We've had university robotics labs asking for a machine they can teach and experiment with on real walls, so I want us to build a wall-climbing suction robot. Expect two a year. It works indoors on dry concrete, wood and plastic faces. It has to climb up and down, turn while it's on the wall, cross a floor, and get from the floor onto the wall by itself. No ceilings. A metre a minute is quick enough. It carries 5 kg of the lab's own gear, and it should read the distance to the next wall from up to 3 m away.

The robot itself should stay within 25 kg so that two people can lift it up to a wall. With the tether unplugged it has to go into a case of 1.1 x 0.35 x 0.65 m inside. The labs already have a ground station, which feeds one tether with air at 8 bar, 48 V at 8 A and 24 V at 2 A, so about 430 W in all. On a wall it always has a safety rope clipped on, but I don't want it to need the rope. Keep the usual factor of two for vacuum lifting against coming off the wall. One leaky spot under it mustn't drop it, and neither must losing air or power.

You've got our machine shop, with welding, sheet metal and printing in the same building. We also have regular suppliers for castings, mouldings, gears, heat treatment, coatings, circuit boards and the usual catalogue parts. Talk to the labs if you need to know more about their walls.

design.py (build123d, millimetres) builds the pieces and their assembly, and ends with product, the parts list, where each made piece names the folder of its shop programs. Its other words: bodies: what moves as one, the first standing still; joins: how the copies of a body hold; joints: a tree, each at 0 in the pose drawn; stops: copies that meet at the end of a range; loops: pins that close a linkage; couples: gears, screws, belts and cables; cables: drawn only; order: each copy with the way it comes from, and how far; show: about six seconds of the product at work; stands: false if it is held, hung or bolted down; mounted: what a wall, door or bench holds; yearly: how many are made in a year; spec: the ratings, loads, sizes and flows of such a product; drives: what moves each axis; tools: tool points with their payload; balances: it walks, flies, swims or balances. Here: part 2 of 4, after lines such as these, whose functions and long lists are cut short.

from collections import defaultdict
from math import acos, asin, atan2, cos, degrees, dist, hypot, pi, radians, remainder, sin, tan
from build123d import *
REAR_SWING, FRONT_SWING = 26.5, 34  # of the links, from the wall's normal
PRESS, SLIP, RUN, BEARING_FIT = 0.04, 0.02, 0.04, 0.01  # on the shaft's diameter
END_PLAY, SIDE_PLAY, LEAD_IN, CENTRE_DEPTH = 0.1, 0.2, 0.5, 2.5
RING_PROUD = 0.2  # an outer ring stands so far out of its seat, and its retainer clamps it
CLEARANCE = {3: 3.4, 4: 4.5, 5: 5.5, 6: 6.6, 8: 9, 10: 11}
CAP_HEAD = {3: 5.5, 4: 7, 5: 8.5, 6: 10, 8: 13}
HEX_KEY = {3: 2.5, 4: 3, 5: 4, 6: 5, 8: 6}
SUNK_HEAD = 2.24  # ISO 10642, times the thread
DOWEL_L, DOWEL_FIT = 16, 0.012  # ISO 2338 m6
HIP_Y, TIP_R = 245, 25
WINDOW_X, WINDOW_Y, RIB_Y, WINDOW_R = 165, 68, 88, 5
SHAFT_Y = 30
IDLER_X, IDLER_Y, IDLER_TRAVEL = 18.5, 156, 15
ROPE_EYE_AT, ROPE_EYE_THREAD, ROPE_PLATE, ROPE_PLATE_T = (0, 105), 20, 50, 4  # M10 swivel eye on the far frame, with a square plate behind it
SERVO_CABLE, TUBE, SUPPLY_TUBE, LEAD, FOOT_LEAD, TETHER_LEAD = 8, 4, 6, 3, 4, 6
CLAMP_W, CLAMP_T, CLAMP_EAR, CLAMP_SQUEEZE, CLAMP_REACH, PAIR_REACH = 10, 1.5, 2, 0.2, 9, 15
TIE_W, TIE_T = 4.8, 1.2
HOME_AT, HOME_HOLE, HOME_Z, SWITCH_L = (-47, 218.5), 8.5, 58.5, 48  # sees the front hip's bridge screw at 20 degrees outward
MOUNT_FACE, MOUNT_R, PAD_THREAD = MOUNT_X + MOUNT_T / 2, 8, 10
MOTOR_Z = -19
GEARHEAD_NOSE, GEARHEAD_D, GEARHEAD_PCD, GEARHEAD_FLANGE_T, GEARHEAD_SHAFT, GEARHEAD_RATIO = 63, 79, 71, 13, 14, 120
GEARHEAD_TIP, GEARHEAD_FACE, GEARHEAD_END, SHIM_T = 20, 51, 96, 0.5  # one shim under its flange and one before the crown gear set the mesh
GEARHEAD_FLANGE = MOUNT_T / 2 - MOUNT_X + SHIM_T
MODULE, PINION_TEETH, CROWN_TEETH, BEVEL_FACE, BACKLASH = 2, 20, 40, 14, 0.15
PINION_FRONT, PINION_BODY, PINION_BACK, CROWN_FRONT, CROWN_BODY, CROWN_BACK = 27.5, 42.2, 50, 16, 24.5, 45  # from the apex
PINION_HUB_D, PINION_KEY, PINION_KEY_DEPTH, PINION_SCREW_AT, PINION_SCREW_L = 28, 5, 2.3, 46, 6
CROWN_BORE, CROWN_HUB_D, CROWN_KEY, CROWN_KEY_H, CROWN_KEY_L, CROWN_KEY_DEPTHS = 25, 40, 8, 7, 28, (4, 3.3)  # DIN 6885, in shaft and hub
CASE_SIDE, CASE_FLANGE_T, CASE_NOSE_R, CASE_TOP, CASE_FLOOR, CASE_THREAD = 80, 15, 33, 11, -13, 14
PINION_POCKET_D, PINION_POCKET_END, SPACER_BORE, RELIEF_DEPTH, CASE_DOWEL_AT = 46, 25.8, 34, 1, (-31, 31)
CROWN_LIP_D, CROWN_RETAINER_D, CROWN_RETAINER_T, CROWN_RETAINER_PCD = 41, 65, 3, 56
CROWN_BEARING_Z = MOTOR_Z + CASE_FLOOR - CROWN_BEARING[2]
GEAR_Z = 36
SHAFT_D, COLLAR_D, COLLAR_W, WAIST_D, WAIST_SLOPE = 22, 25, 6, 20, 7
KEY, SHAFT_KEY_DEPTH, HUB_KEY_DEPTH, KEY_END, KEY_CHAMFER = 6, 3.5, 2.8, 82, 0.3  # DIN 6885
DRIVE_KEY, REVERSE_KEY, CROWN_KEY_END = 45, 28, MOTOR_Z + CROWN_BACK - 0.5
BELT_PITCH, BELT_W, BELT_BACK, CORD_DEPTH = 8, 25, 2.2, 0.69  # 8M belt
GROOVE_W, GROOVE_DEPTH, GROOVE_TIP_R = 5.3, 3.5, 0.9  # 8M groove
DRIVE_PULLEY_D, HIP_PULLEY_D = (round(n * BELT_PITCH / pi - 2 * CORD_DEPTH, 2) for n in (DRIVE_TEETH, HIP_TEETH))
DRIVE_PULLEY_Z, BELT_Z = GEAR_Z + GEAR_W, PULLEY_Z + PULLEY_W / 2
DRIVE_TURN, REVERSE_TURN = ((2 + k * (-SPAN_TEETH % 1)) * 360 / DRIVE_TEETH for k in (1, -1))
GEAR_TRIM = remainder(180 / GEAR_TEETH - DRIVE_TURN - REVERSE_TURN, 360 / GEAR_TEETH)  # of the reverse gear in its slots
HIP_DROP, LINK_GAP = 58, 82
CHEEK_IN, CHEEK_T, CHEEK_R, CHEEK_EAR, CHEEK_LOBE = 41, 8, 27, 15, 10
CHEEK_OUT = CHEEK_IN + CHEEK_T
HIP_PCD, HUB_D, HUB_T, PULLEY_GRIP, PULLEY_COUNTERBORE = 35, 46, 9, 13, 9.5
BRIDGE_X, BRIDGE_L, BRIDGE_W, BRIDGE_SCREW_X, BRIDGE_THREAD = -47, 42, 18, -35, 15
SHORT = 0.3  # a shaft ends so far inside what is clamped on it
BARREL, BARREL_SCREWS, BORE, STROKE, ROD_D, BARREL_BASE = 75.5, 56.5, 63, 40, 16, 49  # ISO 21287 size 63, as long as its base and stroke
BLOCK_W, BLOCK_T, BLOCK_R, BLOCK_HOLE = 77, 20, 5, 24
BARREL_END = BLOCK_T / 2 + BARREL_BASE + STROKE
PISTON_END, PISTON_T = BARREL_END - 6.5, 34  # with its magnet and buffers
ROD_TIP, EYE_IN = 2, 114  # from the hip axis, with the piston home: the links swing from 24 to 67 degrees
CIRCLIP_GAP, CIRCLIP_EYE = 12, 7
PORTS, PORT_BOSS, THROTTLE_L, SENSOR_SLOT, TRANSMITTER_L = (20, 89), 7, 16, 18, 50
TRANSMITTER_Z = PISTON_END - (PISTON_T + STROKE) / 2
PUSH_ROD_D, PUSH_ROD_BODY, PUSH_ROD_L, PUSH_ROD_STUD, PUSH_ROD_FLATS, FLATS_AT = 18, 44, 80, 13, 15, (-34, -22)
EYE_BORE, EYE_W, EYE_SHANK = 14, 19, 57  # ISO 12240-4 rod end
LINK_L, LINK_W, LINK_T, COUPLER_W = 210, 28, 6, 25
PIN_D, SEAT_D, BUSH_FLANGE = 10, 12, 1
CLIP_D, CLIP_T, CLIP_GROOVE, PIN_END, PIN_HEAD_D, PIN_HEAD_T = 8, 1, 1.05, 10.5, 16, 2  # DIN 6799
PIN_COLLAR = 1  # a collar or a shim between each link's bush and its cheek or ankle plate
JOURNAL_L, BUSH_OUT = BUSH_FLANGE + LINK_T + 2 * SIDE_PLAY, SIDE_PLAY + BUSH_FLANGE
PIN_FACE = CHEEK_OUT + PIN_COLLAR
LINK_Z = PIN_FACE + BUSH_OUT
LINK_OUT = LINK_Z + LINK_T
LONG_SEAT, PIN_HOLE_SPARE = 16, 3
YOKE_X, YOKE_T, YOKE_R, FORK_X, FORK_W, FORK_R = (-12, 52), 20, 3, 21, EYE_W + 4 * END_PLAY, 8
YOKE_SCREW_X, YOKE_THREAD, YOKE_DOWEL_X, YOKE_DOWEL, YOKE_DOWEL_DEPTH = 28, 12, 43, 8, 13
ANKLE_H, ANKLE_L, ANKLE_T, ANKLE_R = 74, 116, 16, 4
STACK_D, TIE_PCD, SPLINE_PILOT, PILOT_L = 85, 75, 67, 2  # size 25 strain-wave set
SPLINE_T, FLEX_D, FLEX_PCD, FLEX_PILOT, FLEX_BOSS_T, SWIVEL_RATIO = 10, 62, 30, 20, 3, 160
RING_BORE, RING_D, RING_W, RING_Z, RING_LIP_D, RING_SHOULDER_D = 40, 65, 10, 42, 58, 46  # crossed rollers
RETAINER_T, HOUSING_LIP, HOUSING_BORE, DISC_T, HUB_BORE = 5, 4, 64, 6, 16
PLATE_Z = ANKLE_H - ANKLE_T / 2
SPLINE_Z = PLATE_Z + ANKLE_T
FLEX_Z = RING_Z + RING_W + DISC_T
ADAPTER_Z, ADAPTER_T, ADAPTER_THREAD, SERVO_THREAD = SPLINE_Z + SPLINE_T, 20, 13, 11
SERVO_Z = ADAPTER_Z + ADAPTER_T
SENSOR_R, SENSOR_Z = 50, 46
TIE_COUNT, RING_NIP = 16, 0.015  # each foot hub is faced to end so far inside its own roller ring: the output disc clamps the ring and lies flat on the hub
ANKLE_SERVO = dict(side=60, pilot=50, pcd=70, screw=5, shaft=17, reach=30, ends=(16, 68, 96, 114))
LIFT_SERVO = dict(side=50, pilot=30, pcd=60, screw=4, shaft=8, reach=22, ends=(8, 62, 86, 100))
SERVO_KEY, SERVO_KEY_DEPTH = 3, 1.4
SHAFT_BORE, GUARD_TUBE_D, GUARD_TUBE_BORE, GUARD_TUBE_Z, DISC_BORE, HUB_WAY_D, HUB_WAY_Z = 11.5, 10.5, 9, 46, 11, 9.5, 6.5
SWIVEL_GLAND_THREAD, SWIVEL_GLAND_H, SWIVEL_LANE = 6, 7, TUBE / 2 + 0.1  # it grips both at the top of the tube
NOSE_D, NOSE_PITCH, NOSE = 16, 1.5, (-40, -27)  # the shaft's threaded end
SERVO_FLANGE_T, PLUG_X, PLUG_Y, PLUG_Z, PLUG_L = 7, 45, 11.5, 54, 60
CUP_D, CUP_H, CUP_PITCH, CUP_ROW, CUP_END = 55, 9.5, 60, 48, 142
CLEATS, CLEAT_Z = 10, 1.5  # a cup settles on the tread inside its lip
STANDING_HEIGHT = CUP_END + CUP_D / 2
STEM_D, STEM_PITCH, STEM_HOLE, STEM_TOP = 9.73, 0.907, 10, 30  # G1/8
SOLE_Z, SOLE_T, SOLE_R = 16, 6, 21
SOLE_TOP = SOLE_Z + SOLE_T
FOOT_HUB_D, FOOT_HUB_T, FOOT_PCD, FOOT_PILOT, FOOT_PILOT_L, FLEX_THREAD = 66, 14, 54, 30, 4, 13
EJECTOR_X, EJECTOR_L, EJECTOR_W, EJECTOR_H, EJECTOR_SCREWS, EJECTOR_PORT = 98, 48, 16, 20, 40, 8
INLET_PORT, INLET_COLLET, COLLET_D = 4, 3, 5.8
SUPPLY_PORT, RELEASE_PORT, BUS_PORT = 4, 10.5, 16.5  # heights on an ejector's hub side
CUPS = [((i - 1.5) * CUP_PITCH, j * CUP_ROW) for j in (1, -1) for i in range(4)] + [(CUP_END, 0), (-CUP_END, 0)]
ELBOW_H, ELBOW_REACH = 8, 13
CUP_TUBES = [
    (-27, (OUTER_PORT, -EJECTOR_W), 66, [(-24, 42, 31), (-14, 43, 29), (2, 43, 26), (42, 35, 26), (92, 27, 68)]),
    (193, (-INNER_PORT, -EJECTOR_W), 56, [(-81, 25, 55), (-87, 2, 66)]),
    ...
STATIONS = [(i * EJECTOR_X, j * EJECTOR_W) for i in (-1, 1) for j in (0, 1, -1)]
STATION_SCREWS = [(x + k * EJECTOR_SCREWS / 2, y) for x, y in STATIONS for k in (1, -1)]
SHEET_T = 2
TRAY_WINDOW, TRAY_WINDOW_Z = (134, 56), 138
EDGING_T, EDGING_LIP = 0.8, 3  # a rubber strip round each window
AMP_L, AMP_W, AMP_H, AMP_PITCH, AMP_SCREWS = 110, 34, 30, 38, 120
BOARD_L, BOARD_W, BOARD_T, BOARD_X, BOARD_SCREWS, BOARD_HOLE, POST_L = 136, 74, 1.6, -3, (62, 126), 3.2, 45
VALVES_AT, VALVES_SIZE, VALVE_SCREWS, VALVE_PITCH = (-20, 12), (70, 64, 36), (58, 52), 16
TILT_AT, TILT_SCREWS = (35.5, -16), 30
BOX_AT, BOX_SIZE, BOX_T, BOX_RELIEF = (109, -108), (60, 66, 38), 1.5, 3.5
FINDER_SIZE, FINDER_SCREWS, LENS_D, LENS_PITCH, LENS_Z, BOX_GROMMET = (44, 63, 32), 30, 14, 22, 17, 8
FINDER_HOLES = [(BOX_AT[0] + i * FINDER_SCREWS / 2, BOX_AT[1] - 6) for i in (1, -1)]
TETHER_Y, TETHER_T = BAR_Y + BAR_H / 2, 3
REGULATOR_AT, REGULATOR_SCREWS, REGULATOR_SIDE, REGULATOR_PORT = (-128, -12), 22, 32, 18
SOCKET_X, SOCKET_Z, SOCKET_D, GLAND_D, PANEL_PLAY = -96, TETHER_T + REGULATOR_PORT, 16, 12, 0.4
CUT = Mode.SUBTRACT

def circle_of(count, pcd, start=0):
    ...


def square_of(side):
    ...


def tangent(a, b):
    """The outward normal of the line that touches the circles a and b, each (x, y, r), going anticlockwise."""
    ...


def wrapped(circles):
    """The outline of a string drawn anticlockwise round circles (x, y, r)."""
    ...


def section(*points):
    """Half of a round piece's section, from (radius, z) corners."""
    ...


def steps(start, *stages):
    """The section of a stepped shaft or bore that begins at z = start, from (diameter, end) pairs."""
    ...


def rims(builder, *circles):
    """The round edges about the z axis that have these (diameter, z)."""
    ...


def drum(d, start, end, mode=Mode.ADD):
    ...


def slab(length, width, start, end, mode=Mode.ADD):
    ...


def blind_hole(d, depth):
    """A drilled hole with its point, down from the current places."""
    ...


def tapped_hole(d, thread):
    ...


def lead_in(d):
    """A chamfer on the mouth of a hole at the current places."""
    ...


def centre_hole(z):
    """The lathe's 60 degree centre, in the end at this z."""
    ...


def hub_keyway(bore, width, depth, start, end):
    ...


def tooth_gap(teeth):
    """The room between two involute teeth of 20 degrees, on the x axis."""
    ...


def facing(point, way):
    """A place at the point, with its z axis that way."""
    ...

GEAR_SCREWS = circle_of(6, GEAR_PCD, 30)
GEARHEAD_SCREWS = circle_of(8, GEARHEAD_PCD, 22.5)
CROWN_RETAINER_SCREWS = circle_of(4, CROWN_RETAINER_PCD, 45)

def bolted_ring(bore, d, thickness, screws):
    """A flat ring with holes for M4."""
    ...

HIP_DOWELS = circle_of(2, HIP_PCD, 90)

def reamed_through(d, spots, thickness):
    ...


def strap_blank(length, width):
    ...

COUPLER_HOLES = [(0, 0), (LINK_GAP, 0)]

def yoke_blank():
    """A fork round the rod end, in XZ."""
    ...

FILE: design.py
def make_leg_yoke():
    with BuildPart() as yoke:
        extrude(yoke_blank(), YOKE_T / 2, both=True)
        for k in (1, -1):
            with Locations(facing((0, 0, k * LINK_Z), (0, 0, k))):
                Hole(EYE_BORE / 2, LINK_Z)
                lead_in(EYE_BORE)
            with Locations(facing((YOKE_DOWEL_X, 0, k * LINK_Z), (0, 0, k))):
                blind_hole(YOKE_DOWEL, YOKE_DOWEL_DEPTH)
                lead_in(YOKE_DOWEL)
            with Locations(facing((YOKE_SCREW_X, 0, k * LINK_Z), (0, 0, k))):
                tapped_hole(6, YOKE_THREAD)
    return yoke.part


def make_coupler():
    with BuildPart() as coupler:
        extrude(strap_blank(LINK_GAP, COUPLER_W), LINK_T, dir=(0, 0, 1))
        reamed_through(SEAT_D, COUPLER_HOLES, LINK_T)
    return coupler.part


def journal(z):
    """A pivot's journal from z on, with the groove of its E-clip."""
    return (PIN_D - RUN, z + JOURNAL_L), (CLIP_D, z + JOURNAL_L + CLIP_GROOVE), (PIN_D - RUN, z + PIN_END)


def headed_pin(seat):
    with BuildPart() as pin:
        revolve(steps(-seat - PIN_HEAD_T, (PIN_HEAD_D, -seat), (SEAT_D + PRESS, 0), *journal(0)), Axis.Z)
        chamfer(rims(pin, (PIN_D - RUN, PIN_END), (SEAT_D + PRESS, 0), (PIN_HEAD_D, -seat - PIN_HEAD_T)), SHORT)
    return pin.part


def make_long_pin():
    """It is pressed in up to its collar, which sets the link's play."""
    with BuildPart() as pin:
        revolve(steps(-LONG_SEAT, (SEAT_D + PRESS, 0), (PIN_HEAD_D, PIN_COLLAR), *journal(PIN_COLLAR)), Axis.Z)
        chamfer(rims(pin, (PIN_D - RUN, PIN_COLLAR + PIN_END), (SEAT_D + PRESS, -LONG_SEAT)), SHORT)
    return pin.part


def make_hip_pin():
    return headed_pin(CHEEK_T + PIN_COLLAR)


def make_coupler_pin():
    return headed_pin(LINK_T)


def make_rod_pin():
    with BuildPart() as pin:
        revolve(steps(0, (EYE_BORE - RUN, LINK_Z), (SEAT_D + PRESS, LINK_OUT), *journal(LINK_OUT)), Axis.Z)
        chamfer(rims(pin, (PIN_D - RUN, LINK_OUT + PIN_END), (SEAT_D + PRESS, LINK_OUT)), SHORT)
        mirror(about=Plane.XY)
        centre_hole(LINK_OUT + PIN_END)
    return pin.part


# ======== Made pieces: ankle and foot

TIES = circle_of(TIE_COUNT, TIE_PCD, 180 / TIE_COUNT)
FLEX_SCREWS = circle_of(8, FLEX_PCD)
FOOT_SCREWS = circle_of(6, FOOT_PCD, 30)
SERVO_SCREWS = circle_of(4, ANKLE_SERVO["pcd"], 45)
ANKLE_PINS = [(i * LINK_GAP / 2, j * CHEEK_OUT) for i in (1, -1) for j in (1, -1)]


def ankle_blank():
    with BuildSketch() as blank:
        RectangleRounded(ANKLE_L, 2 * CHEEK_OUT, ANKLE_R)
    return blank.sketch


def make_ankle_plate():
    with BuildPart() as plate:
        extrude(ankle_blank(), ANKLE_T, dir=(0, 0, 1))
        reamed_through(SPLINE_PILOT, [(0, 0)], ANKLE_T)
        with Locations(TIES):
            Hole(CLEARANCE[4] / 2)
        with Locations((SENSOR_R, 0)):
            Hole(8 / 2)
        with Locations([facing((x, y, ANKLE_T / 2), (0, y, 0)) for x, y in ANKLE_PINS]):
            blind_hole(SEAT_D, LONG_SEAT + PIN_HOLE_SPARE)
            lead_in(SEAT_D)
    return plate.part


def make_bearing_housing():
    """The roller ring stands on z = 0, proud of its seat."""
    top, pilot, seat = PLATE_Z - RING_Z, SPLINE_PILOT - SLIP, RING_D - BEARING_FIT
    with BuildPart() as housing:
        revolve(steps(RING_PROUD, (STACK_D, top), (pilot, top + PILOT_L)), Axis.Z)
        revolve(steps(0, (seat, RING_W), (RING_LIP_D, RING_W + HOUSING_LIP), (HOUSING_BORE, top + PILOT_L)), Axis.Z, mode=CUT)
        chamfer(rims(housing, (seat, RING_PROUD), (pilot, top + PILOT_L), (STACK_D, RING_PROUD), (STACK_D, top)), LEAD_IN)
        with Locations(TIES):
            Hole(CLEARANCE[4] / 2)
    return housing.part


def make_bearing_retainer():
    return bolted_ring(RING_LIP_D, STACK_D, RETAINER_T, TIES)


FOOT_HUB_TOP = RING_Z + RING_W - RING_NIP - SOLE_TOP


def make_foot_hub():
    pilot, seat = FOOT_PILOT - 0.05, RING_BORE + BEARING_FIT
    with BuildPart() as hub:
        revolve(steps(-FOOT_PILOT_L, (pilot, 0), (FOOT_HUB_D, FOOT_HUB_T), (RING_SHOULDER_D, RING_Z - SOLE_TOP), (seat, FOOT_HUB_TOP)), Axis.Z)
        Hole(HUB_BORE / 2)
        chamfer(rims(hub, (pilot, -FOOT_PILOT_L), (seat, FOOT_HUB_TOP), (HUB_BORE, FOOT_HUB_TOP), (FOOT_HUB_D, 0), (FOOT_HUB_D, FOOT_HUB_T)), LEAD_IN)
        with Locations(FOOT_SCREWS):
            Hole(6 / 2)
        with Locations([(x, y, FOOT_HUB_TOP) for x, y in FLEX_SCREWS]):
            tapped_hole(6, FLEX_THREAD)
        with Locations(facing((-FOOT_HUB_D / 2, 0, HUB_WAY_Z), (-1, 0, 0))):
            Hole(HUB_WAY_D / 2, FOOT_HUB_D / 2)
    return hub.part


def make_output_disc():
    low, high = HUB_BORE - SLIP, FLEX_PILOT - SLIP
    with BuildPart() as disc:
        revolve(steps(-PILOT_L - 1, (low, 0), (RING_SHOULDER_D, DISC_T), (high, DISC_T + PILOT_L)), Axis.Z)
        Hole(DISC_BORE / 2)
        chamfer(rims(disc, (low, -PILOT_L - 1), (high, DISC_T + PILOT_L), (DISC_BORE, -PILOT_L - 1), (DISC_BORE, DISC_T + PILOT_L), (RING_SHOULDER_D, DISC_T)), LEAD_IN)
        with Locations(FLEX_SCREWS):
            Hole(CLEARANCE[6] / 2)
    return disc.part


def make_motor_adapter():
    pilot = ANKLE_SERVO["pilot"]
    with BuildPart() as adapter:
        drum(STACK_D, 0, ADAPTER_T)
        revolve(steps(0, (SPLINE_PILOT, PILOT_L + 1), (pilot, ADAPTER_T)), Axis.Z, mode=CUT)
        chamfer(rims(adapter, (SPLINE_PILOT, 0), (pilot, ADAPTER_T), (STACK_D, 0), (STACK_D, ADAPTER_T)), LEAD_IN)
        with Locations([facing((x, y, 0), (0, 0, -1)) for x, y in TIES]):
            tapped_hole(4, ADAPTER_THREAD)
        with Locations([(x, y, ADAPTER_T) for x, y in SERVO_SCREWS]):
            tapped_hole(5, SERVO_THREAD)
    return adapter.part


def sole_blank():
    x = 1.5 * CUP_PITCH
    half = [(x, -CUP_ROW), (CUP_END, 0), (x, CUP_ROW)]
    return wrapped([(k * x, k * y, SOLE_R) for k in (1, -1) for x, y in half])


def make_foot_plate():
    with BuildPart() as plate:
        extrude(sole_blank(), SOLE_T, dir=(0, 0, 1))
        with Locations((0, 0, SOLE_T)):
            Hole(FOOT_PILOT / 2)
            lead_in(FOOT_PILOT)
        with Locations(CUPS):
            Hole(STEM_HOLE / 2)
        with Locations(FOOT_SCREWS):
            Hole(CLEARANCE[6] / 2)
        with Locations(STATION_SCREWS):
            Hole(3 / 2)
        with Locations((SENSOR_R, 0)):
            Hole(4 / 2)
    return plate.part


# ======== Bought pieces, to their catalogue sizes


def hexagon(flats, z):
    with BuildSketch(Plane.XY.offset(z)) as six:
        RegularPolygon(flats / 2, 6, major_radius=False)
    return six.sketch


def make_cap_screw(d, length):
    with BuildPart() as screw:
        revolve(section((0, -length), (0.38 * d, -length), (d / 2, 0.12 * d - length), (d / 2, 0), (CAP_HEAD[d] / 2, 0),
                        (CAP_HEAD[d] / 2, 0.9 * d), (CAP_HEAD[d] / 2 - 0.08 * d, d), (0, d)), Axis.Z)
        extrude(hexagon(HEX_KEY[d], 0.45 * d), d, mode=CUT)
    return screw.part


def make_sunk_screw(d, length):
    head = SUNK_HEAD * d / 2
    with BuildPart() as screw:
        revolve(section((0, -length), (0.4 * d, -length), (d / 2, 0.1 * d - length), (d / 2, d / 2 - head), (head, 0), (0, 0)), Axis.Z)
        extrude(hexagon(0.6 * d, -0.44 * d), d, mode=CUT)
    return screw.part


def make_set_screw(d, length):
    with BuildPart() as screw:
        revolve(section((0, -length), (0.38 * d, -length), (d / 2, 0.12 * d - length), (d / 2, 0), (0, 0)), Axis.Z)
        extrude(hexagon(d / 2, -0.6 * d), d, mode=CUT)
    return screw.part


def make_rope_eye():
    """Its ring turns on the foot."""
    with BuildPart() as eye:
        revolve(section((0, -ROPE_EYE_THREAD), (5, -ROPE_EYE_THREAD), (5, 0), (12.5, 0), (12.5, 3), (9, 3), (9, 4), (12.5, 4), (12.5, 7), (8, 11), (0, 11)), Axis.Z)
        with Locations((0, 0, 26.5)):
            Torus(17.5, 4.8, rotation=(0, 90, 0))
    return eye.part


def make_nut(d, flats, height):
    with BuildPart() as nut:
        extrude(hexagon(flats, 0), height)
        Hole(d / 2)
    return nut.part


def make_lock_nut(d, flats, steel, height):
    with BuildPart() as nut:
        extrude(hexagon(flats, 0), steel)
        drum(0.94 * flats, steel, height)
        Hole(d / 2)
    return nut.part


def make_slotted_nut(bore, d, height):
    with BuildPart() as nut:
        revolve(section((bore / 2, 0), (d / 2 - 3, 0), (d / 2, 1.5), (d / 2, height), (bore / 2, height)), Axis.Z)
        with PolarLocations(d / 2, 4):
            slab(4, 5, 0, height, CUT)
    return nut.part


def make_dowel(d):
    with BuildPart() as dowel:
        drum(d + DOWEL_FIT, 0, DOWEL_L)
        chamfer(dowel.edges().filter_by(GeomType.CIRCLE), d / 10)
    return dowel.part


def make_washer(bore, d, thickness):
    with BuildPart() as washer:
        drum(d, 0, thickness)
        Hole(bore / 2)
    return washer.part


def make_e_clip():
    with BuildPart() as clip:
        with BuildSketch():
            Circle(CLIP_D)
            Circle(CLIP_D / 2, mode=CUT)
            Polygon((0, -3.3), (2.3, -3.3), (CLIP_D, -4.2), (CLIP_D, 4.2), (2.3, 3.3), (0, 3.3), align=None, mode=CUT)
        extrude(amount=CLIP_T)
    return clip.part


def make_bush(bore, d, length, flange, flange_t=BUSH_FLANGE):
    """A flanged, PTFE-lined bronze bush; the flange lies below z = 0."""
    with BuildPart() as bush:
        revolve(steps(-flange_t, (flange, 0), (d + PRESS, length - flange_t)), Axis.Z)
        Hole(bore / 2)
    return bush.part


def make_key(length, width=KEY, height=KEY):
    with BuildPart() as key:
        with BuildSketch(Plane.YZ):
            SlotOverall(length, width, rotation=90)
        extrude(amount=height)
        chamfer(key.faces().sort_by(Axis.X)[-1].edges(), KEY_CHAMFER)
    return key.part


def race(bore, d):
    return bore + 0.32 * (d - bore)


def make_inner_ring(bore, d, width):
    return make_washer(bore, race(bore, d), width)


def make_outer_ring(bore, d, width):
    """With its rolling elements and both seals."""
    seal, rim = race(bore, d) / 2 + 0.03, (d - 0.3 * (d - bore)) / 2
    with BuildPart() as ring:
        revolve(section((seal, SHORT), (rim, SHORT), (rim, 0), (d / 2, 0), (d / 2, width), (rim, width), (rim, width - SHORT), (seal, width - SHORT)), Axis.Z)
    return ring.part


def make_belt():
    """640 long. It runs from a middle shaft at the origin to a hip, and round the idler between them."""
    wheels = [(0, 0, DRIVE_PULLEY_D / 2), (IDLER_X, IDLER_Y - SHAFT_Y, DRIVE_PULLEY_D / 2), (0, HIP_Y - SHAFT_Y, HIP_PULLEY_D / 2)]
    with BuildPart() as belt:
        with BuildSketch():
            add(wrapped([(x, y, r + BELT_BACK) for x, y, r in wheels]))
            add(wrapped(wheels), mode=CUT)
            # teeth on the free spans; on the pulleys they lie in the grooves
            for a, b in zip(wheels, wheels[1:] + wheels[:1]):
                normal = tangent(a, b)
                start, end = Vector(a[:2]) + normal * a[2], Vector(b[:2]) + normal * b[2]
                span = range(3 * BELT_PITCH, int((end - start).length) - 2 * BELT_PITCH, BELT_PITCH)
                with Locations([start + (end - start).normalized() * s - normal * 0.7 for s in span]):
                    Circle(GROOVE_W / 2 - 0.1)
        extrude(amount=BELT_W / 2, both=True)
    return belt.part


def bevel_gear(teeth, mate, front, body, back, hub, bore, key, key_depth):
    """A straight bevel gear with the apex of its cone at the origin."""
    cone, reach = atan2(teeth, mate), MODULE * hypot(teeth, mate) / 2
    heel = lambda rise: Vector(reach * sin(cone) + rise * cos(cone), reach * cos(cone) - rise * sin(cone))
    toe = heel(MODULE) * (1 - BEVEL_FACE / reach)
    rim = heel(-2.5 * MODULE).X
    virtual = teeth / cos(cone)
    back_cone = Plane((heel(0).X, 0, heel(0).Y), x_dir=(cos(cone), 0, -sin(cone)), z_dir=(sin(cone), 0, cos(cone)))
    gap = back_cone * Pos(-MODULE * virtual / 2, 0) * tooth_gap(virtual).face()
    cutter = Solid.make_loft([gap.outer_wire().transform_geometry(Matrix([[k, 0, 0, 0], [0, k, 0, 0], [0, 0, k, 0]])) for k in (0.62, 1.08)], ruled=True)
    with BuildPart() as gear:
        revolve(section((bore / 2, front), (toe.X - (front - toe.Y) / tan(cone), front), toe, heel(MODULE), (rim, body), (hub / 2, body), (hub / 2, back), (bore / 2, back)), Axis.Z)
        with PolarLocations(0, teeth):
            add(cutter, mode=CUT)
        hub_keyway(bore, key, key_depth, front, back)
    return gear.part


def make_crown_gear():
    return bevel_gear(CROWN_TEETH, PINION_TEETH, CROWN_FRONT, CROWN_BODY, CROWN_BACK, CROWN_HUB_D, CROWN_BORE, CROWN_KEY, CROWN_KEY_DEPTHS[1])


def make_bevel_pinion():
    """A set screw bears on its key."""
    with BuildPart() as pinion:
        add(bevel_gear(PINION_TEETH, CROWN_TEETH, PINION_FRONT, PINION_BODY, PINION_BACK, PINION_HUB_D, GEARHEAD_SHAFT, PINION_KEY, PINION_KEY_DEPTH))
        with Locations(facing((PINION_HUB_D / 2, 0, PINION_SCREW_AT), (1, 0, 0))):
            Hole(4 / 2, PINION_HUB_D / 2)
    return pinion.part


def fitted_key(shaft, width, start, end):
    """The parallel key that comes in a motor's or gearhead's shaft."""
    with Locations((shaft / 4 + 0.2 * width, 0)):
        slab(shaft / 2 + 0.4 * width, width, start, end)


def make_gearhead_case():
    """The nose holds the crossed rollers, the flange the circular spline, and a square adapter the servo."""
    back = GEARHEAD_FLANGE + GEARHEAD_FLANGE_T
    with BuildPart() as case:
        revolve(steps(GEARHEAD_FACE, (GEARHEAD_NOSE - SLIP, GEARHEAD_FLANGE), (GEARHEAD_D, back)), Axis.Z)
        chamfer(rims(case, (GEARHEAD_NOSE - SLIP, GEARHEAD_FACE), (GEARHEAD_D, back)), LEAD_IN)
        with BuildSketch(Plane.XY.offset(back)):
            RectangleRounded(54, 54, 5)
        extrude(amount=GEARHEAD_END - back)
        revolve(steps(GEARHEAD_FACE, (22.1, GEARHEAD_FACE + 3), (44.1, GEARHEAD_END - 13), (LIFT_SERVO["pilot"], GEARHEAD_END)), Axis.Z, mode=CUT)
        with Locations(GEARHEAD_SCREWS):
            Hole(CLEARANCE[4] / 2)
        with Locations(circle_of(4, LIFT_SERVO["pcd"], 45)):
            drum(4, GEARHEAD_END - 11, GEARHEAD_END, CUT)
    return case.part


def make_gearhead_output():
    """Keyed shaft, bearing hub and flexspline."""
    shaft, hub = GEARHEAD_SHAFT - RUN, GEARHEAD_FACE + 13
    with BuildPart() as output:
        revolve(steps(GEARHEAD_TIP, (shaft, PINION_BACK), (22, GEARHEAD_FACE + 3.1), (44, hub), (43.6, GEARHEAD_END - 13.1)), Axis.Z)
        chamfer(rims(output, (shaft, GEARHEAD_TIP)), LEAD_IN)
        drum(42.6, hub + 1, GEARHEAD_END, CUT)
        fitted_key(GEARHEAD_SHAFT, PINION_KEY, PINION_FRONT + 0.5, PINION_BACK - 1)
    return output.part


def make_gearhead_input():
    start, end = GEARHEAD_END - 21, GEARHEAD_END - 6
    with BuildPart() as wave:
        revolve(steps(start, (42.4, start + 7.5), (18, end)), Axis.Z)
        drum(LIFT_SERVO["shaft"], start, end, CUT)
        hub_keyway(LIFT_SERVO["shaft"], SERVO_KEY, SERVO_KEY_DEPTH, start, end)
    return wave.part


def servo_outline(servo, z):
    """The square, with its corners cut back for the flange screws."""
    with BuildSketch(Plane.XY.offset(z)) as outline:
        Rectangle(servo["side"], servo["side"])
        Rectangle(*[servo["pcd"] - CAP_HEAD[servo["screw"]] - 1] * 2, rotation=45, mode=Mode.INTERSECT)
    return outline.sketch


def make_servo_shield(servo):
    with BuildPart() as shield:
        with BuildSketch():
            RectangleRounded(servo["side"], servo["side"], 4)
        extrude(amount=SERVO_FLANGE_T)
        extrude(servo_outline(servo, 0), servo["ends"][0])
        drum(servo["pilot"] - SLIP, -3, 0)
        Hole(servo["shaft"] / 2 + 1.03)
        with Locations(circle_of(4, servo["pcd"], 45)):
            Hole(CLEARANCE[servo["screw"]] / 2)
    return shield.part


def make_servo_stator(servo):
    """The ankle servos carry a block with two M16 sockets."""
    start, end = servo["ends"][:2]
    with BuildPart() as stator:
        extrude(servo_outline(servo, start), end - start)
        Hole(servo["side"] / 4 + 0.5)
        if servo is ANKLE_SERVO:
            with Locations(((servo["side"] / 2 + PLUG_X + PLUG_Y) / 2, 0)):
                slab(PLUG_X + PLUG_Y - servo["side"] / 2, 4 * PLUG_Y - 2, start + 8, PLUG_Z)
            with Locations((PLUG_X, PLUG_Y), (PLUG_X, -PLUG_Y)):
                drum(SOCKET_D, PLUG_Z, PLUG_Z + 8)
    return stator.part


def make_servo_brake(servo):
    start, end = servo["ends"][1:3]
    with BuildPart() as brake:
        extrude(servo_outline(servo, start), end - start)
        chamfer(brake.faces().sort_by(Axis.Z)[0].outer_wire().edges(), LEAD_IN)
        drum(servo["shaft"] + 2.06, start, end, CUT)
    return brake.part


def make_servo_encoder(servo):
    """On the ankle servos it carries the guard tube."""
    start, end = servo["ends"][2:]
    d = servo["pcd"] - 16
    with BuildPart() as encoder:
        drum(d, start, end)
        chamfer(rims(encoder, (d, end)), 2)
        drum(d - 12, start, start + 8, CUT)
        if servo is ANKLE_SERVO:
            drum(GUARD_TUBE_D, GUARD_TUBE_Z - SERVO_Z, end)
            Hole(GUARD_TUBE_BORE / 2)
            drum(GLAND_D, end - SWIVEL_GLAND_THREAD - 1, end, CUT)
    return encoder.part


def make_servo_rotor(servo):
    """Keyed shaft, magnets and code disc."""
    shaft, (shield, stator, brake, _) = servo["shaft"], servo["ends"]
    tip = NOSE[1] if servo is ANKLE_SERVO else -servo["reach"]
    with BuildPart() as rotor:
        revolve(steps(tip, (shaft, 16 - servo["reach"]), (shaft + 2, shield + END_PLAY), (servo["side"] / 2, stator - END_PLAY),
                      (shaft + 2, brake + 3), (servo["pcd"] - 32, brake + 5)), Axis.Z)
        fitted_key(shaft, SERVO_KEY, tip + 1, 15 - servo["reach"])
        if servo is ANKLE_SERVO:
            drum(NOSE_D, *NOSE)
            Hole(SHAFT_BORE / 2)
    return rotor.part


def make_plug():
    with BuildPart() as plug:
        revolve(steps(0, (21, 14), (19, 17), (21, PLUG_L - 12), (16, PLUG_L)), Axis.Z)
        chamfer(rims(plug, (21, 0), (21, PLUG_L - 12), (16, PLUG_L)), 1.5)
        drum(SOCKET_D, 0, 8.5, CUT)
    return plug.part


def make_circular_spline():
    with BuildPart() as spline:
        revolve(steps(-PILOT_L, (SPLINE_PILOT - SLIP, 0), (STACK_D, SPLINE_T), (SPLINE_PILOT - SLIP, SPLINE_T + PILOT_L)), Axis.Z)
        Hole(FLEX_D / 2 + 0.1)
        with Locations(TIES):
            Hole(CLEARANCE[4] / 2)
    return spline.part


def make_flexspline():
    top = ADAPTER_Z - FLEX_Z
    with BuildPart() as cup:
        revolve(steps(0, (RING_BORE + 2, FLEX_BOSS_T - 0.6), (FLEX_D, top)), Axis.Z)
        revolve(steps(0, (FLEX_PILOT, FLEX_BOSS_T), (FLEX_D - 1.2, top)), Axis.Z, mode=CUT)
        with Locations(FLEX_SCREWS):
            drum(CLEARANCE[6], 0, FLEX_BOSS_T, CUT)
    return cup.part


def make_wave_generator():
    with BuildPart() as wave:
        revolve(steps(0, (FLEX_D - 1.4, 9), (26, 16 + SHORT)), Axis.Z)
        Hole(ANKLE_SERVO["shaft"] / 2)
        hub_keyway(ANKLE_SERVO["shaft"], SERVO_KEY, SERVO_KEY_DEPTH, 0, 17)
    return wave.part

def make_cylinder_barrel():
    front = BLOCK_T / 2
    with BuildPart() as barrel:
        with BuildSketch(Plane.XY.offset(front)):
            RectangleRounded(BARREL, BARREL, 6)
            Circle(BARREL / 2 + 1)
            with Locations((-BARREL / 2, 0)):
                RectangleRounded(2 * PORT_BOSS, 19, 2)
            with Locations([(i * SENSOR_SLOT, j * BARREL / 2) for i in (1, -1) for j in (1, -1)]):
                Rectangle(5, 8, mode=CUT)
            with Locations([(BARREL / 2, j * SENSOR_SLOT) for j in (1, -1)]):
                Rectangle(8, 5, mode=CUT)
        extrude(amount=BARREL_END - front)
        revolve(steps(front, (ROD_D + 0.06, PISTON_END - PISTON_T - STROKE), (BORE, PISTON_END)), Axis.Z, mode=CUT)
        revolve(steps(BARREL_END - 3, (BORE - 6, BARREL_END - 1.2), (BORE + 1, BARREL_END)), Axis.Z, mode=CUT)  # cover and circlip
        with Locations([(4 - BORE / 2, j * (CIRCLIP_GAP + CIRCLIP_EYE) / 2) for j in (1, -1)]):
            drum(CIRCLIP_EYE, BARREL_END - 3, BARREL_END - 1.2)
            drum(2.5, BARREL_END - 3, BARREL_END, CUT)
        with Locations((4 - BORE / 2, 0)):
            slab(8, CIRCLIP_GAP - 0.5, BARREL_END - 3, BARREL_END, CUT)
        with Locations(square_of(BARREL_SCREWS)):
            Hole(6.6 / 2)
            drum(8, front, front + 17, CUT)
            drum(8, BARREL_END - 14, BARREL_END, CUT)
        with Locations([facing((-BARREL / 2 - PORT_BOSS, 0, z), (-1, 0, 0)) for z in PORTS]):
            Hole(STEM_D / 2, PORT_BOSS)
            Hole(1.5, 15)
    return barrel.part


def make_piston_rod():
    piston = PISTON_END - PISTON_T - ROD_TIP
    with BuildPart() as rod:
        revolve(steps(0, (ROD_D, piston), (BORE - 0.06, piston + PISTON_T)), Axis.Z)
        drum(10, 0, PUSH_ROD_STUD + 3, CUT)
    return rod.part


def make_rod_end():
    with BuildPart() as eye:
        Cylinder(18, 13.5, rotation=(90, 0, 0))
        Cylinder(9.5, EYE_W, rotation=(90, 0, 0))
        revolve(section((0, 14), (6, 14), (10, 24), (10, EYE_SHANK), (0, EYE_SHANK)), Axis.Z)
        extrude(hexagon(22, EYE_SHANK - 8), 8)
        Cylinder(EYE_BORE / 2, EYE_W, rotation=(90, 0, 0), mode=CUT)
        drum(14, EYE_SHANK - 26, EYE_SHANK, CUT)
    return eye.part


def make_cup_elbow():
    """A swivelling push-in elbow; the tube leaves along x."""
    with BuildPart() as elbow:
        revolve(steps(-4, (5, 0), (9, ELBOW_H + 4.5)), Axis.Z)
        with Locations(facing((0, 0, ELBOW_H), (1, 0, 0))):
            drum(8, 0, ELBOW_REACH)
            drum(2, 0, ELBOW_REACH, CUT)
        drum(2.4, -4, ELBOW_H + 2, CUT)
    return elbow.part


def make_throttle():
    with BuildPart() as throttle:
        revolve(steps(-6, (STEM_D, 0), (10, THROTTLE_L)), Axis.Z)
        extrude(hexagon(13, 0), 7)
        Hole(1.25)
    return throttle.part


def make_stroke_sensor():
    with BuildPart() as sensor:
        Box(5, 4, TRANSMITTER_L)
    return sensor.part


def make_proximity_switch():
    with BuildPart() as switch:
        revolve(steps(0, (8, SWITCH_L - 4), (6, SWITCH_L)), Axis.Z)
    return switch.part


def make_cup():
    lip = CUP_D / 2
    with BuildPart() as cup:
        with BuildSketch(Plane.XZ):
            with BuildLine():
                ThreePointArc((lip, 1.5), (lip - 2.5, CUP_H - 2.5), (lip - 8, CUP_H))
                Polyline((lip - 8, CUP_H), (2, CUP_H), (2, 5), (lip - 10, 4.5), (lip - 2, 0), (lip, 0), (lip, 1.5))
            make_face()
        revolve(axis=Axis.Z)
        with PolarLocations(lip / 2 - 1, CLEATS):
            slab(lip / 2 - 1, 2.5, CLEAT_Z, CUP_H - 4)
    return cup.part


def make_cup_stem():
    with BuildPart() as stem:
        revolve(section((0, CUP_H), (19, CUP_H), (19, CUP_H + 1.5), (8, CUP_H + 3), (STEM_D / 2, CUP_H + 3), (STEM_D / 2, STEM_TOP), (0, STEM_TOP)), Axis.Z)
        extrude(hexagon(14, CUP_H + 2), SOLE_Z - CUP_H - 2)
        Hole(2)
        drum(5, STEM_TOP - 6, STEM_TOP, CUT)
    return stem.part


def station():
    """A module of a foot's two stacks: those of one stack share an air gallery, a release gallery and a signal bus."""
    with BuildPart() as module:
        slab(EJECTOR_L, EJECTOR_W, 0, EJECTOR_H)
        chamfer(module.edges().filter_by(Axis.Z), 1)
        with Locations((EJECTOR_SCREWS / 2, 0), (-EJECTOR_SCREWS / 2, 0)):
            Hole(CLEARANCE[3] / 2)
    return module.part


def port_collet():
    drum(COLLET_D, 0, INLET_COLLET)
    drum(2.5, 0, INLET_COLLET, CUT)


def make_ejector():
    """Both galleries and the bus have a port on its hub side. Those that don't join the two stacks are plugged."""
    with BuildPart() as ejector:
        add(station())
        with Locations([facing((EJECTOR_L / 2, 0, z), (1, 0, 0)) for z in (SUPPLY_PORT, RELEASE_PORT, BUS_PORT)]):
            port_collet()
        with Locations((EJECTOR_PORT, 0), (-EJECTOR_PORT, 0)):
            drum(9, EJECTOR_H, EJECTOR_H + 4)
            drum(2.5, 6, EJECTOR_H + 4, CUT)
    return ejector.part


def make_inlet_module():
    """The release valve lies on top; air line and lead enter from the hub."""
    with BuildPart() as inlet:
        add(station())
        slab(28, 10, EJECTOR_H, EJECTOR_H + 10)
        with Locations([facing((EJECTOR_L / 2, j * INLET_PORT, HUB_WAY_Z), (1, 0, 0)) for j in (1, -1)]):
            port_collet()
    return inlet.part


def make_amplifier():
    with BuildPart() as amp:
        slab(AMP_L, AMP_W, 4, AMP_H)
        with Locations([(i * (AMP_SCREWS / 2 - 0.5), 0) for i in (1, -1)]):
            slab(11, AMP_W, 0, 5)  # feet
        with Locations([(x, j * AMP_W / 2) for x in range(-40, 41, 8) for j in (1, -1)]):
            slab(4, 4, 9, AMP_H - 4, CUT)  # cooling ribs
        with Locations((AMP_SCREWS / 2, 0), (-AMP_SCREWS / 2, 0)):
            Hole(CLEARANCE[3] / 2)
        with Locations([(i * (AMP_L / 2 - 7), 0) for i in (1, -1)]):
            slab(10, AMP_W - 6, AMP_H - 5, AMP_H, CUT)  # sockets
    return amp.part


def make_amplifier_plug():
    """Two captive screws lock it in its socket."""
    with BuildPart() as plug:
        slab(10, AMP_W - 6, -5, 0)
        slab(14, AMP_W - 4, 0, 11)
        with Locations((0, AMP_W / 2 - 3.8), (0, 3.8 - AMP_W / 2)):
            drum(3.2, 11, 13)
    return plug.part


def make_post():
    with BuildPart() as post:
        extrude(hexagon(5.5, 0), POST_L)
        drum(3, 0, 10, CUT)
        drum(3, POST_L - 10, POST_L, CUT)
    return post.part


# (along the body, height) of the ports on the manifold's near face: two for each cylinder, one for each foot
VALVE_PORTS = [(k * 1.5 * VALVE_PITCH, z) for k in (1, -1) for z in (-7, -27)] + [(k * VALVE_PITCH / 2, -17) for k in (1, -1)]


def make_manifold():
    with BuildPart() as manifold:
        slab(*VALVES_SIZE[:2], -VALVES_SIZE[2], 0)
        with GridLocations(*VALVE_SCREWS, 2, 2):
            drum(3, -9, 0, CUT)
    return manifold.part


def make_valve():
    with BuildPart() as valve:
        slab(VALVE_PITCH - 1, VALVES_SIZE[1], -17, 0)
        chamfer(valve.faces().sort_by(Axis.Z)[0].edges(), 1.5)
    return valve.part


def make_collet():
    with BuildPart() as collet:
        revolve(steps(0, (8, 3), (9.5, 5)), Axis.Z)
        Hole(1.25)
    return collet.part


def make_tilt_sensor():
    with BuildPart() as sensor:
        slab(TILT_SCREWS + 10, 24, -12, 0)
        fillet(sensor.edges().filter_by(Axis.Z), 3)
        with Locations((TILT_SCREWS / 2, 0), (-TILT_SCREWS / 2, 0)):
            drum(3, -9, 0, CUT)
    return sensor.part


def make_rangefinder():
    length, width, height = FINDER_SIZE
    with BuildPart() as finder:
        slab(length, width - 4, 0, height)
        slab(length, width, 0, height - 6)
        with Locations([facing((length / 2, j * LENS_PITCH / 2, LENS_Z), (1, 0, 0)) for j in (1, -1)]):
            drum(LENS_D - 1, 0, 4)
        with Locations([(x - BOX_AT[0], y - BOX_AT[1]) for x, y in FINDER_HOLES]):
            drum(3, 0, 9, CUT)
        with Locations([facing((i * FINDER_SCREWS / 2, -width / 2, LENS_Z), (0, -1, 0)) for i in (1, -1)]):
            Hole(3 / 2, 9)
    return finder.part


def make_grommet():
    with BuildPart() as grommet:
        revolve(steps(-BOX_T - 2, (BOX_GROMMET + 3, -BOX_T), (BOX_GROMMET, 0), (BOX_GROMMET + 3, 2)), Axis.Z)
        Hole(1.5)
    return grommet.part


def make_regulator():
    """Filter bowl, body with pressure switch, and knob, along x."""
    side = REGULATOR_SIDE
    with BuildPart() as regulator:
        slab(side, side, 0, side)
        with Locations(facing((0, 0, REGULATOR_PORT), (1, 0, 0))):
            drum(22, -44, 0)
            drum(24, 0, 52)
            drum(8, 52, 60)
        with Locations([(0, j * REGULATOR_SCREWS / 2) for j in (1, -1)]):
            drum(4, 0, 10, CUT)
        with Locations(facing((0, 0, REGULATOR_PORT), (0, 1, 0))):
            drum(12, -side / 2 - 5, side / 2 + 5)
            drum(4, -side / 2 - 5, side / 2 + 5, CUT)
    return regulator.part


def make_gland():
    with BuildPart() as gland:
        revolve(steps(-8, (GLAND_D, 5.5), (16.7, 22)), Axis.Z)
        chamfer(rims(gland, (16.7, 22)), 2.3)
        extrude(hexagon(15, 0), 3.5)
        Hole(3)
    return gland.part


def make_swivel_gland():
    with BuildPart() as gland:
        revolve(steps(-SWIVEL_GLAND_THREAD, (GLAND_D, 0), (14, SWIVEL_GLAND_H)), Axis.Z)
        chamfer(rims(gland, (14, SWIVEL_GLAND_H)), 1.5)
        extrude(hexagon(15, 0), 3.5)
        with Locations((0, SWIVEL_LANE), (0, -SWIVEL_LANE)):
            Hole(TUBE / 2)
    return gland.part


def clamp_height(d):
    return d - CLAMP_SQUEEZE + 2 * CLAMP_T


def make_clamp(d, pair=False):
    """A P-clamp round one cable, or two side by side, that run along y."""
    reach, height, apart = (PAIR_REACH, clamp_height(d), d) if pair else (CLAMP_REACH, clamp_height(d), 0)
    with BuildPart() as clamp:
        with BuildSketch(Plane.XZ):
            with Locations(((reach - CLAMP_W / 2) / 2, CLAMP_EAR / 2)):
                Rectangle(reach + CLAMP_W / 2, CLAMP_EAR)
            with Locations((reach, height / 2)):
                for across_loop, mode in ((height, Mode.ADD), (d - CLAMP_SQUEEZE, CUT)):
                    SlotCenterToCenter(apart, across_loop, mode=mode) if pair else Circle(across_loop / 2, mode=mode)
        extrude(amount=CLAMP_W / 2, both=True)
        Hole(CLEARANCE[4] / 2)
    return clamp.part


def make_cable_tie():
    """Drawn tight round two servo cables that run along z, with its head and cut tail."""
    with BuildPart() as tie:
        with BuildSketch():
            SlotCenterToCenter(SERVO_CABLE, SERVO_CABLE + 2 * TIE_T)
            with Locations((0, SERVO_CABLE / 2 + 2)):
                Rectangle(5, 4)
            with Locations((0, SERVO_CABLE / 2 + 5)):
                Rectangle(TIE_T, 10)
            SlotCenterToCenter(SERVO_CABLE, SERVO_CABLE - 2 * CLAMP_SQUEEZE, mode=CUT)
        extrude(amount=TIE_W / 2, both=True)
    return tie.part


def make_edging():
    """A U-section that grips the edge of a window in the tray."""
    length, width = TRAY_WINDOW
    with BuildPart() as edging:
        for inside, half, mode in ((-EDGING_T, SHEET_T / 2 + EDGING_T, Mode.ADD), (0, SHEET_T / 2, CUT)):
            with BuildSketch():
                RectangleRounded(length + 2 * EDGING_LIP, width + 2 * EDGING_LIP, WINDOW_R + EDGING_LIP)
                RectangleRounded(length + 2 * inside, width + 2 * inside, WINDOW_R + inside, mode=CUT)
            extrude(amount=half, both=True, mode=mode)
    return edging.part


def make_socket():
    """Its flange bears on the inside of the bracket; nut and plug share its thread."""
    with BuildPart() as socket:
        revolve(steps(-12, (15, -3), (21, 0), (SOCKET_D, TETHER_T + 12)), Axis.Z)
    return socket.part


# ======== Where each copy goes, in the order of assembly

PLACES, BODIES, JOINS = defaultdict(list), defaultdict(list, {"rear foot": []}), []
FLIP = Rot(180, 0, 0)
AXIAL = Plane((0, 0, 0), x_dir=(0, 1, 0), z_dir=(1, 0, 0)).location  # z away from the wall, x along the body


def point(place, *at):
    return [round(v, 3) for v in (place * Pos(*at or (0, 0, 0))).position]


def way(place, *along):
    return [round(v, 5) for v in (place * Pos(*along or (0, 0, 1))).position - place.position]


def on(place, spots, z=0, turn=Pos()):
    return [place * Pos(x, y, z) * turn for x, y in spots]


def across(place, side, z):
    """z out from the middle plane on that side, facing out."""
    return place * (Pos() if side > 0 else FLIP) * Pos(0, 0, z)


def copy_of(piece, body, place):
    PLACES[piece].append(place)
    BODIES[body].append(name := f"{piece}-{len(PLACES[piece])}")
    return name


class Bench(list):
    """Steps of assembly. A piece comes along its own z axis, from that far above (or below) its place."""

    def bring(self, names, place=None, travel=0, along=(0, 0, 1)):
        course = {"from": way(place, *Vector(along) * (travel / abs(travel))), "travel": abs(travel)} if travel else {}
        self.append({"put": names, **course})
        return names

    def put(self, piece, body, places, travel=0, press=(), along=(0, 0, 1)):
        names = [copy_of(piece, body, place) for place in (places if isinstance(places, list) else [places])]
        JOINS.extend([name, seat, "press"] for name in names for seat in press)
        self.bring(names, PLACES[piece][-1], travel, along)
        return names if isinstance(places, list) else names[0]

    def unit(self, parts, travel=0, along=(0, 0, 1)):
        return self.bring([copy_of(*part) for part in parts], parts[0][2], travel, along)

    def take(self, name, bench, place=None, travel=0, along=(0, 0, 1), path=()):
        """A path is several moves in the axes of the place, from there outward."""
        self.append({"group": name, "steps": list(bench)})
        self.bring(["@" + name], place, travel, along)
        if path:
            self[-1]["path"] = [way(place, *move) for move in path]


FRAME = Pos(ANKLE_H + LINK_L * cos(radians(REAR_SWING)) + HIP_DROP, 0, STANDING_HEIGHT + LINK_L * sin(radians(REAR_SWING)) + HIP_Y) * Rot(90, 0, 0)
TRAY = FRAME * AXIAL
TETHER = FRAME * Pos(0, -TETHER_Y) * Rot(90, 0, 0)
LIFT_AXIS = FRAME * Pos(0, SHAFT_Y, MOTOR_Z) * Rot(0, -90, 0)
SIDES = {1: "left", -1: "right"}


def eye_of(swing):
    """The middle pin of the inner links, which the cylinder pushes, seen from the hip axis."""
    return -HIP_DROP - LINK_L / 2 * cos(radians(swing)), LINK_L / 2 * sin(radians(swing)) - LINK_GAP / 2


class Limb:
    """The places of one leg: its hip, the tilt of its cylinder, its ankle and its pivots."""

    def __init__(self, name, end, swing):
        self.name, self.end, self.swing = name, end, swing
        self.hip = across(FRAME, end, 0) * Pos(0, HIP_Y)
        x, y = eye_of(swing)
        self.out = hypot(x, y) - EYE_IN
        self.barrel = self.hip * Rot(0, 0, degrees(atan2(-y, -x))) * AXIAL
        self.rod = self.barrel * Pos(0, 0, ROD_TIP - self.out)
        self.ankle = self.hip * Pos(-HIP_DROP - ANKLE_H - LINK_L * cos(radians(swing)), LINK_L * sin(radians(swing))) * AXIAL
        self.servo = self.ankle * Pos(0, 0, SERVO_Z)

    def pivot(self, row, station):
        """Row 1 is the outer links, -1 the inner; station 0 is at the hip, 2 at the ankle. Its x runs down the link."""
        return self.hip * Pos(-HIP_DROP, row * LINK_GAP / 2) * Rot(0, 0, 180 - self.swing) * Pos(station * LINK_L / 2, 0)

    def body(self, link):
        return f"{self.name} {link}"


REAR, FRONT = Limb("rear", -1, REAR_SWING), Limb("front", 1, FRONT_SWING)
LIMBS = (REAR, FRONT)


def build_foot(limb):
    bench, foot, at = Bench(), limb.body("foot"), limb.ankle
    bench.put("Foot plate", foot, at * Pos(0, 0, SOLE_Z))
    for place in on(at, CUPS):
        bench.unit([("Cup stem", foot, place), ("Suction cup", foot, place)], -20)
    bench.put("Cup nut", foot, on(at, CUPS, SOLE_TOP), 15)
    bench.put("Cup elbow", foot, [at * Pos(x, y, STEM_TOP) * Rot(0, 0, tube[0]) for (x, y), tube in zip(CUPS, CUP_TUBES)], 10)
    for k, (x, y) in enumerate(STATIONS):
        bench.put("Ejector" if k else "Inlet module", foot, at * Pos(x, y, SOLE_TOP) * Rot(0, 0, 180 * (x > 0)), 40)
    bench.put("Screw M3x25", foot, on(at, STATION_SCREWS, SOLE_TOP + EJECTOR_H), 30)
    flag = Bench()
    flag.put("Screw M4x25", foot, at * Pos(SENSOR_R, 0, SENSOR_Z - 5))
    flag.put("Nut M4", foot, at * Pos(SENSOR_R, 0, SOLE_TOP), -10)
    bench.take(limb.body("home flag"), flag, at, 10)
    return bench


def servo_parts(kind, fixed, turning, place):
    return [(f"{kind} {part}", turning if part == "rotor" else fixed, place) for part in ("stator", "shield", "brake", "encoder", "rotor")]


def build_ankle(limb):
    bench, at = Bench(), limb.ankle
    ankle, foot, rotor = map(limb.body, ("ankle", "foot", "rotor"))
    level = lambda z: at * Pos(0, 0, z)
    housing = bench.put("Bearing housing", ankle, level(RING_Z))
    outer, inner = bench.unit([("Roller ring outer", ankle, level(RING_Z)), ("Roller ring inner", foot, level(RING_Z))], -15)
    bench.put("Bearing retainer", ankle, level(RING_Z - RETAINER_T), -10)
    hub = bench.put("Foot hub", foot, level(SOLE_TOP), -25)
    JOINS.extend([[outer, housing, "press"], [inner, hub, "press"]])
    bench.put("Output disc", foot, level(RING_Z + RING_W), 25)
    bench.put("Flexspline", foot, level(FLEX_Z), 15)
    bench.put("Screw M6x20", foot, on(at, FLEX_SCREWS, FLEX_Z + FLEX_BOSS_T), 55)
    plate = Bench()
    seat = plate.put("Ankle plate", ankle, level(PLATE_Z))
    for side in SIDES:
        plate.put("Long pin", ankle, [across(limb.pivot(row, 2), side, CHEEK_OUT) for row in (1, -1)], 20, [seat])
    plate.put("Home switch", ankle, at * Pos(SENSOR_R, 0, SENSOR_Z), -50)
    plate.put("Switch nut", ankle, at * Pos(SENSOR_R, 0, SPLINE_Z) * Rot(0, 0, 30), 18)
    bench.take(limb.body("ankle plate"), plate, at, 50)
    bench.put("Circular spline", ankle, level(SPLINE_Z), 20)
    motor, tip = Bench(), SERVO_Z - ANKLE_SERVO["reach"] - SHORT
    motor.unit(servo_parts("Ankle servo", ankle, rotor, limb.servo))
    motor.put("Swivel gland", ankle, limb.servo * Pos(0, 0, ANKLE_SERVO["ends"][3]), 10)
    motor.put("Motor adapter", ankle, level(ADAPTER_Z), -70)
    motor.put("Screw M5x16", ankle, on(limb.servo, SERVO_SCREWS, SERVO_FLANGE_T), 20)
    motor.put("Wave generator", rotor, level(tip), -55)
    motor.put("Shaft nut", rotor, level(tip) * FLIP, 40)
    bench.take(limb.body("servo"), motor, at, 50)
    bench.put("Screw M4x65", ankle, on(at, TIES, RING_Z - RETAINER_T, FLIP), 70)
    bench.put("Plug", ankle, on(limb.servo, [(PLUG_X, PLUG_Y), (PLUG_X, -PLUG_Y)], PLUG_Z), 12)
    bench.take(limb.body("sole"), build_foot(limb), at, -40)
    bench.put("Screw M6x20", foot, on(at, FOOT_SCREWS, SOLE_Z, FLIP), 45)
    return bench


def build_cylinder(limb):
    bench, barrel, rod, at = Bench(), limb.body("barrel"), limb.body("rod"), limb.barrel
    block = bench.put("Trunnion block", barrel, at)
    for side in SIDES:
        bench.put("Trunnion bush", barrel, across(limb.hip, side, BLOCK_W / 2) * FLIP, -12, [block])
    tube, _ = bench.unit([("Cylinder barrel", barrel, at), ("Piston rod", rod, limb.rod)], 50)
    bench.put("Screw M8x35", barrel, on(at, square_of(BARREL_SCREWS), -BLOCK_T / 2, FLIP), 40)
    bench.put("Push rod", rod, limb.rod, -20)
    eye = at * Pos(0, 0, -EYE_IN - limb.out)
    bench.put("Nut M14", rod, eye * Pos(0, 0, EYE_SHANK), -35)
    bench.put("Rod end", rod, eye, -30)
    bench.put("Throttle fitting", barrel, [at * Pos(-BARREL / 2 - PORT_BOSS, 0, z) * Rot(0, -90, 0) for z in PORTS], 12)
    sensor = bench.put("Stroke sensor", barrel, at * Pos(-SENSOR_SLOT, -limb.end * (BARREL / 2 - 2), TRANSMITTER_Z), 75)
    JOINS.append([sensor, tube, "clamp"])
    return bench


def build_hip(limb):
    bench, hip = Bench(), limb.body("hip")
    bridge_at = limb.hip * Pos(0, -LINK_GAP / 2)
    for side in (-limb.end, limb.end):
        half, face = Bench(), across(limb.hip, side, CHEEK_OUT)
        cheek = half.put("Hip cheek", hip, across(limb.hip, side, CHEEK_IN))
        half.put("Hip axle", hip, across(limb.hip, side, 0), -62, [cheek])
        half.put("Hip pin", hip, across(limb.pivot(1, 0), side, PIN_FACE), -24, [cheek])
        half.put("Pin shim", hip, across(limb.pivot(1, 0), side, CHEEK_OUT), 14)
        if side == limb.end:
            half.put("Dowel 6", hip, on(face, HIP_DOWELS, -CHEEK_T), -20, [cheek])
        piece, screw, grip = ("Hip pulley", "Screw M5x20", PULLEY_GRIP) if side == limb.end else ("Hip hub", "Screw M5x16", HUB_T)
        half.put(piece, hip, face * Rot(0, 0, 0 if side == limb.end else 30), 52)
        half.put(screw, hip, on(face, circle_of(6, HIP_PCD), grip), 56)
        if side != limb.end:
            bridge = half.put("Hip bridge", hip, bridge_at, -side * 10)
            bench.take(limb.body("far cheek"), half)
            bench.take(limb.body("cylinder"), build_cylinder(limb), face, -15)
        else:
            bench.take(limb.body("near cheek"), half, face, 15)
        bench.put("Long pin", hip, across(limb.pivot(-1, 0), side, CHEEK_OUT), 20, [cheek, bridge])
        bench.put("Screw M8x20", hip, across(bridge_at * Pos(BRIDGE_SCREW_X, 0), side, CHEEK_OUT), 25)
    return bench


def build_limb(limb):
    bench, inner = Bench(), limb.body("inner links")
    bench.take(limb.body("hip"), build_hip(limb))
    middle = limb.pivot(-1, 1)
    fork = Bench()
    yoke = fork.put("Leg yoke", inner, middle)
    for side in SIDES:
        fork.put("Dowel 8", inner, across(middle * Pos(YOKE_DOWEL_X, 0), side, LINK_OUT - DOWEL_L), 15, [yoke])
    bench.take(limb.body("yoke"), fork, middle, 45, (1, 0, 0))
    rod_pin = bench.put("Rod pin", inner, middle, 125)
    for side, hand in SIDES.items():
        out = lambda row, station, z: across(limb.pivot(row, station), side, z)
        outer, coupler = limb.body(hand + " outer link"), limb.body(hand + " coupler")
        for row, body in ((-1, inner), (1, outer)):
            aside = Bench()
            link = aside.put("Outer link" if row > 0 else "Inner link", body, out(row, 0, LINK_Z))
            aside.put("Pivot bush", body, [out(row, 0, LINK_Z), out(row, 2, LINK_Z)], -10, [link])
            if row > 0:
                aside.put("Coupler pin", body, out(row, 1, LINK_OUT), -20, [link])
            else:
                JOINS.append([rod_pin, link, "press"])
            bench.take(f"{body} {hand}", aside, out(row, 0, 0), 22)
        bench.put("Sunk screw M6x16", inner, across(middle * Pos(YOKE_SCREW_X, 0), side, LINK_OUT), 20)
        if side > 0:
            bench.take(limb.body("ankle"), build_ankle(limb), limb.hip, -15)
        aside = Bench()
        strap = aside.put("Coupler", coupler, across(middle * Rot(0, 0, limb.swing - 90), side, LINK_OUT + BUSH_OUT))
        aside.put("Pivot bush", coupler, [out(row, 1, LINK_OUT + BUSH_OUT) for row in (1, -1)], -10, [strap])
        bench.take(coupler, aside, out(1, 0, 0), 15)
        for row in (1, -1):
            for station, body, z in ((0, limb.body("hip"), PIN_FACE), (1, outer if row > 0 else inner, LINK_OUT), (2, limb.body("ankle"), PIN_FACE)):
                bench.put("E-clip", body, out(row, station, z + JOURNAL_L), -14, along=(1, 0, 0))
    return bench


def fit_key(bench, key, body, place, d, depth, end, length):
    bench.put(key, body, place * Pos(d / 2 - depth, 0, end - length / 2), 8, along=(1, 0, 0))


def build_reverse_shaft():
    """Its gear goes on before the key, and stays free to turn in its slots until the hips are timed."""
    bench, body, at = Bench(), "reverse shaft", FRAME * Pos(0, -SHAFT_Y) * Rot(0, 0, REVERSE_TURN)
    bench.put("Reverse shaft", body, at)
    bench.put("Spur gear", body, at * Pos(0, 0, GEAR_Z) * Rot(0, 0, GEAR_TRIM), 65)
    fit_key(bench, "Reverse key", body, at, SHAFT_D, SHAFT_KEY_DEPTH, KEY_END, REVERSE_KEY)
    bench.put("Drive pulley", body, at * Pos(0, 0, DRIVE_PULLEY_Z), 48)
    bench.put("Screw M6x30", body, on(at, GEAR_SCREWS, GEAR_Z, FLIP), 35)
    return bench


def build_bevel_stage():
    bench, crown, wheels, body = Bench(), Bench(), Bench(), "drive shaft"
    apex, at = FRAME * Pos(0, SHAFT_Y, MOTOR_Z), FRAME * Pos(0, SHAFT_Y) * Rot(0, 0, DRIVE_TURN)
    level = lambda z: at * Pos(0, 0, z)
    housing = bench.put("Bevel housing", "frame", apex)
    bench.put("Nose bush", "frame", LIFT_AXIS * Pos(0, 0, PINION_POCKET_END) * FLIP, -45, [housing])
    bench.put("Dowel 6", "frame", apex * facing((MOUNT_FACE + DOWEL_L / 2, *CASE_DOWEL_AT), (-1, 0, 0)), 12, [housing])
    outer, inner = bench.unit([("Crown bearing outer", "frame", level(CROWN_BEARING_Z)), ("Crown bearing inner", body, level(CROWN_BEARING_Z))], -16)
    retainer = FRAME * Pos(0, SHAFT_Y, CROWN_BEARING_Z) * FLIP
    bench.put("Crown retainer", "frame", retainer, 16)
    bench.put("Screw M4x10", "frame", on(retainer, CROWN_RETAINER_SCREWS, CROWN_RETAINER_T), 15)
    shaft = crown.put("Drive shaft", body, at)
    fit_key(crown, "Crown key", body, at, CROWN_BORE, CROWN_KEY_DEPTHS[0], CROWN_KEY_END, CROWN_KEY_L)
    crown.put("Crown gear", body, level(MOTOR_Z), -130, [shaft])
    crown.put("Crown shim", body, level(MOTOR_Z + CROWN_FRONT - SHIM_T), -100)
    crown.put("Crown spacer", body, level(MOTOR_Z + CASE_FLOOR), -100)
    bench.take("crown gear", crown, at, 125)
    JOINS.extend([[outer, housing, "press"], [inner, shaft, "press"]])
    bench.put("Crown nut", body, level(CROWN_BEARING_Z) * FLIP, 55)
    fit_key(bench, "Drive key", body, at, SHAFT_D, SHAFT_KEY_DEPTH, KEY_END, DRIVE_KEY)
    wheels.put("Drive pulley", body, level(DRIVE_PULLEY_Z))
    wheels.put("Spur gear", body, level(GEAR_Z), -10)
    wheels.put("Screw M6x30", body, on(at, GEAR_SCREWS, GEAR_Z, FLIP), 35)
    bench.take("drive gear and pulley", wheels, at, 65)
    return bench
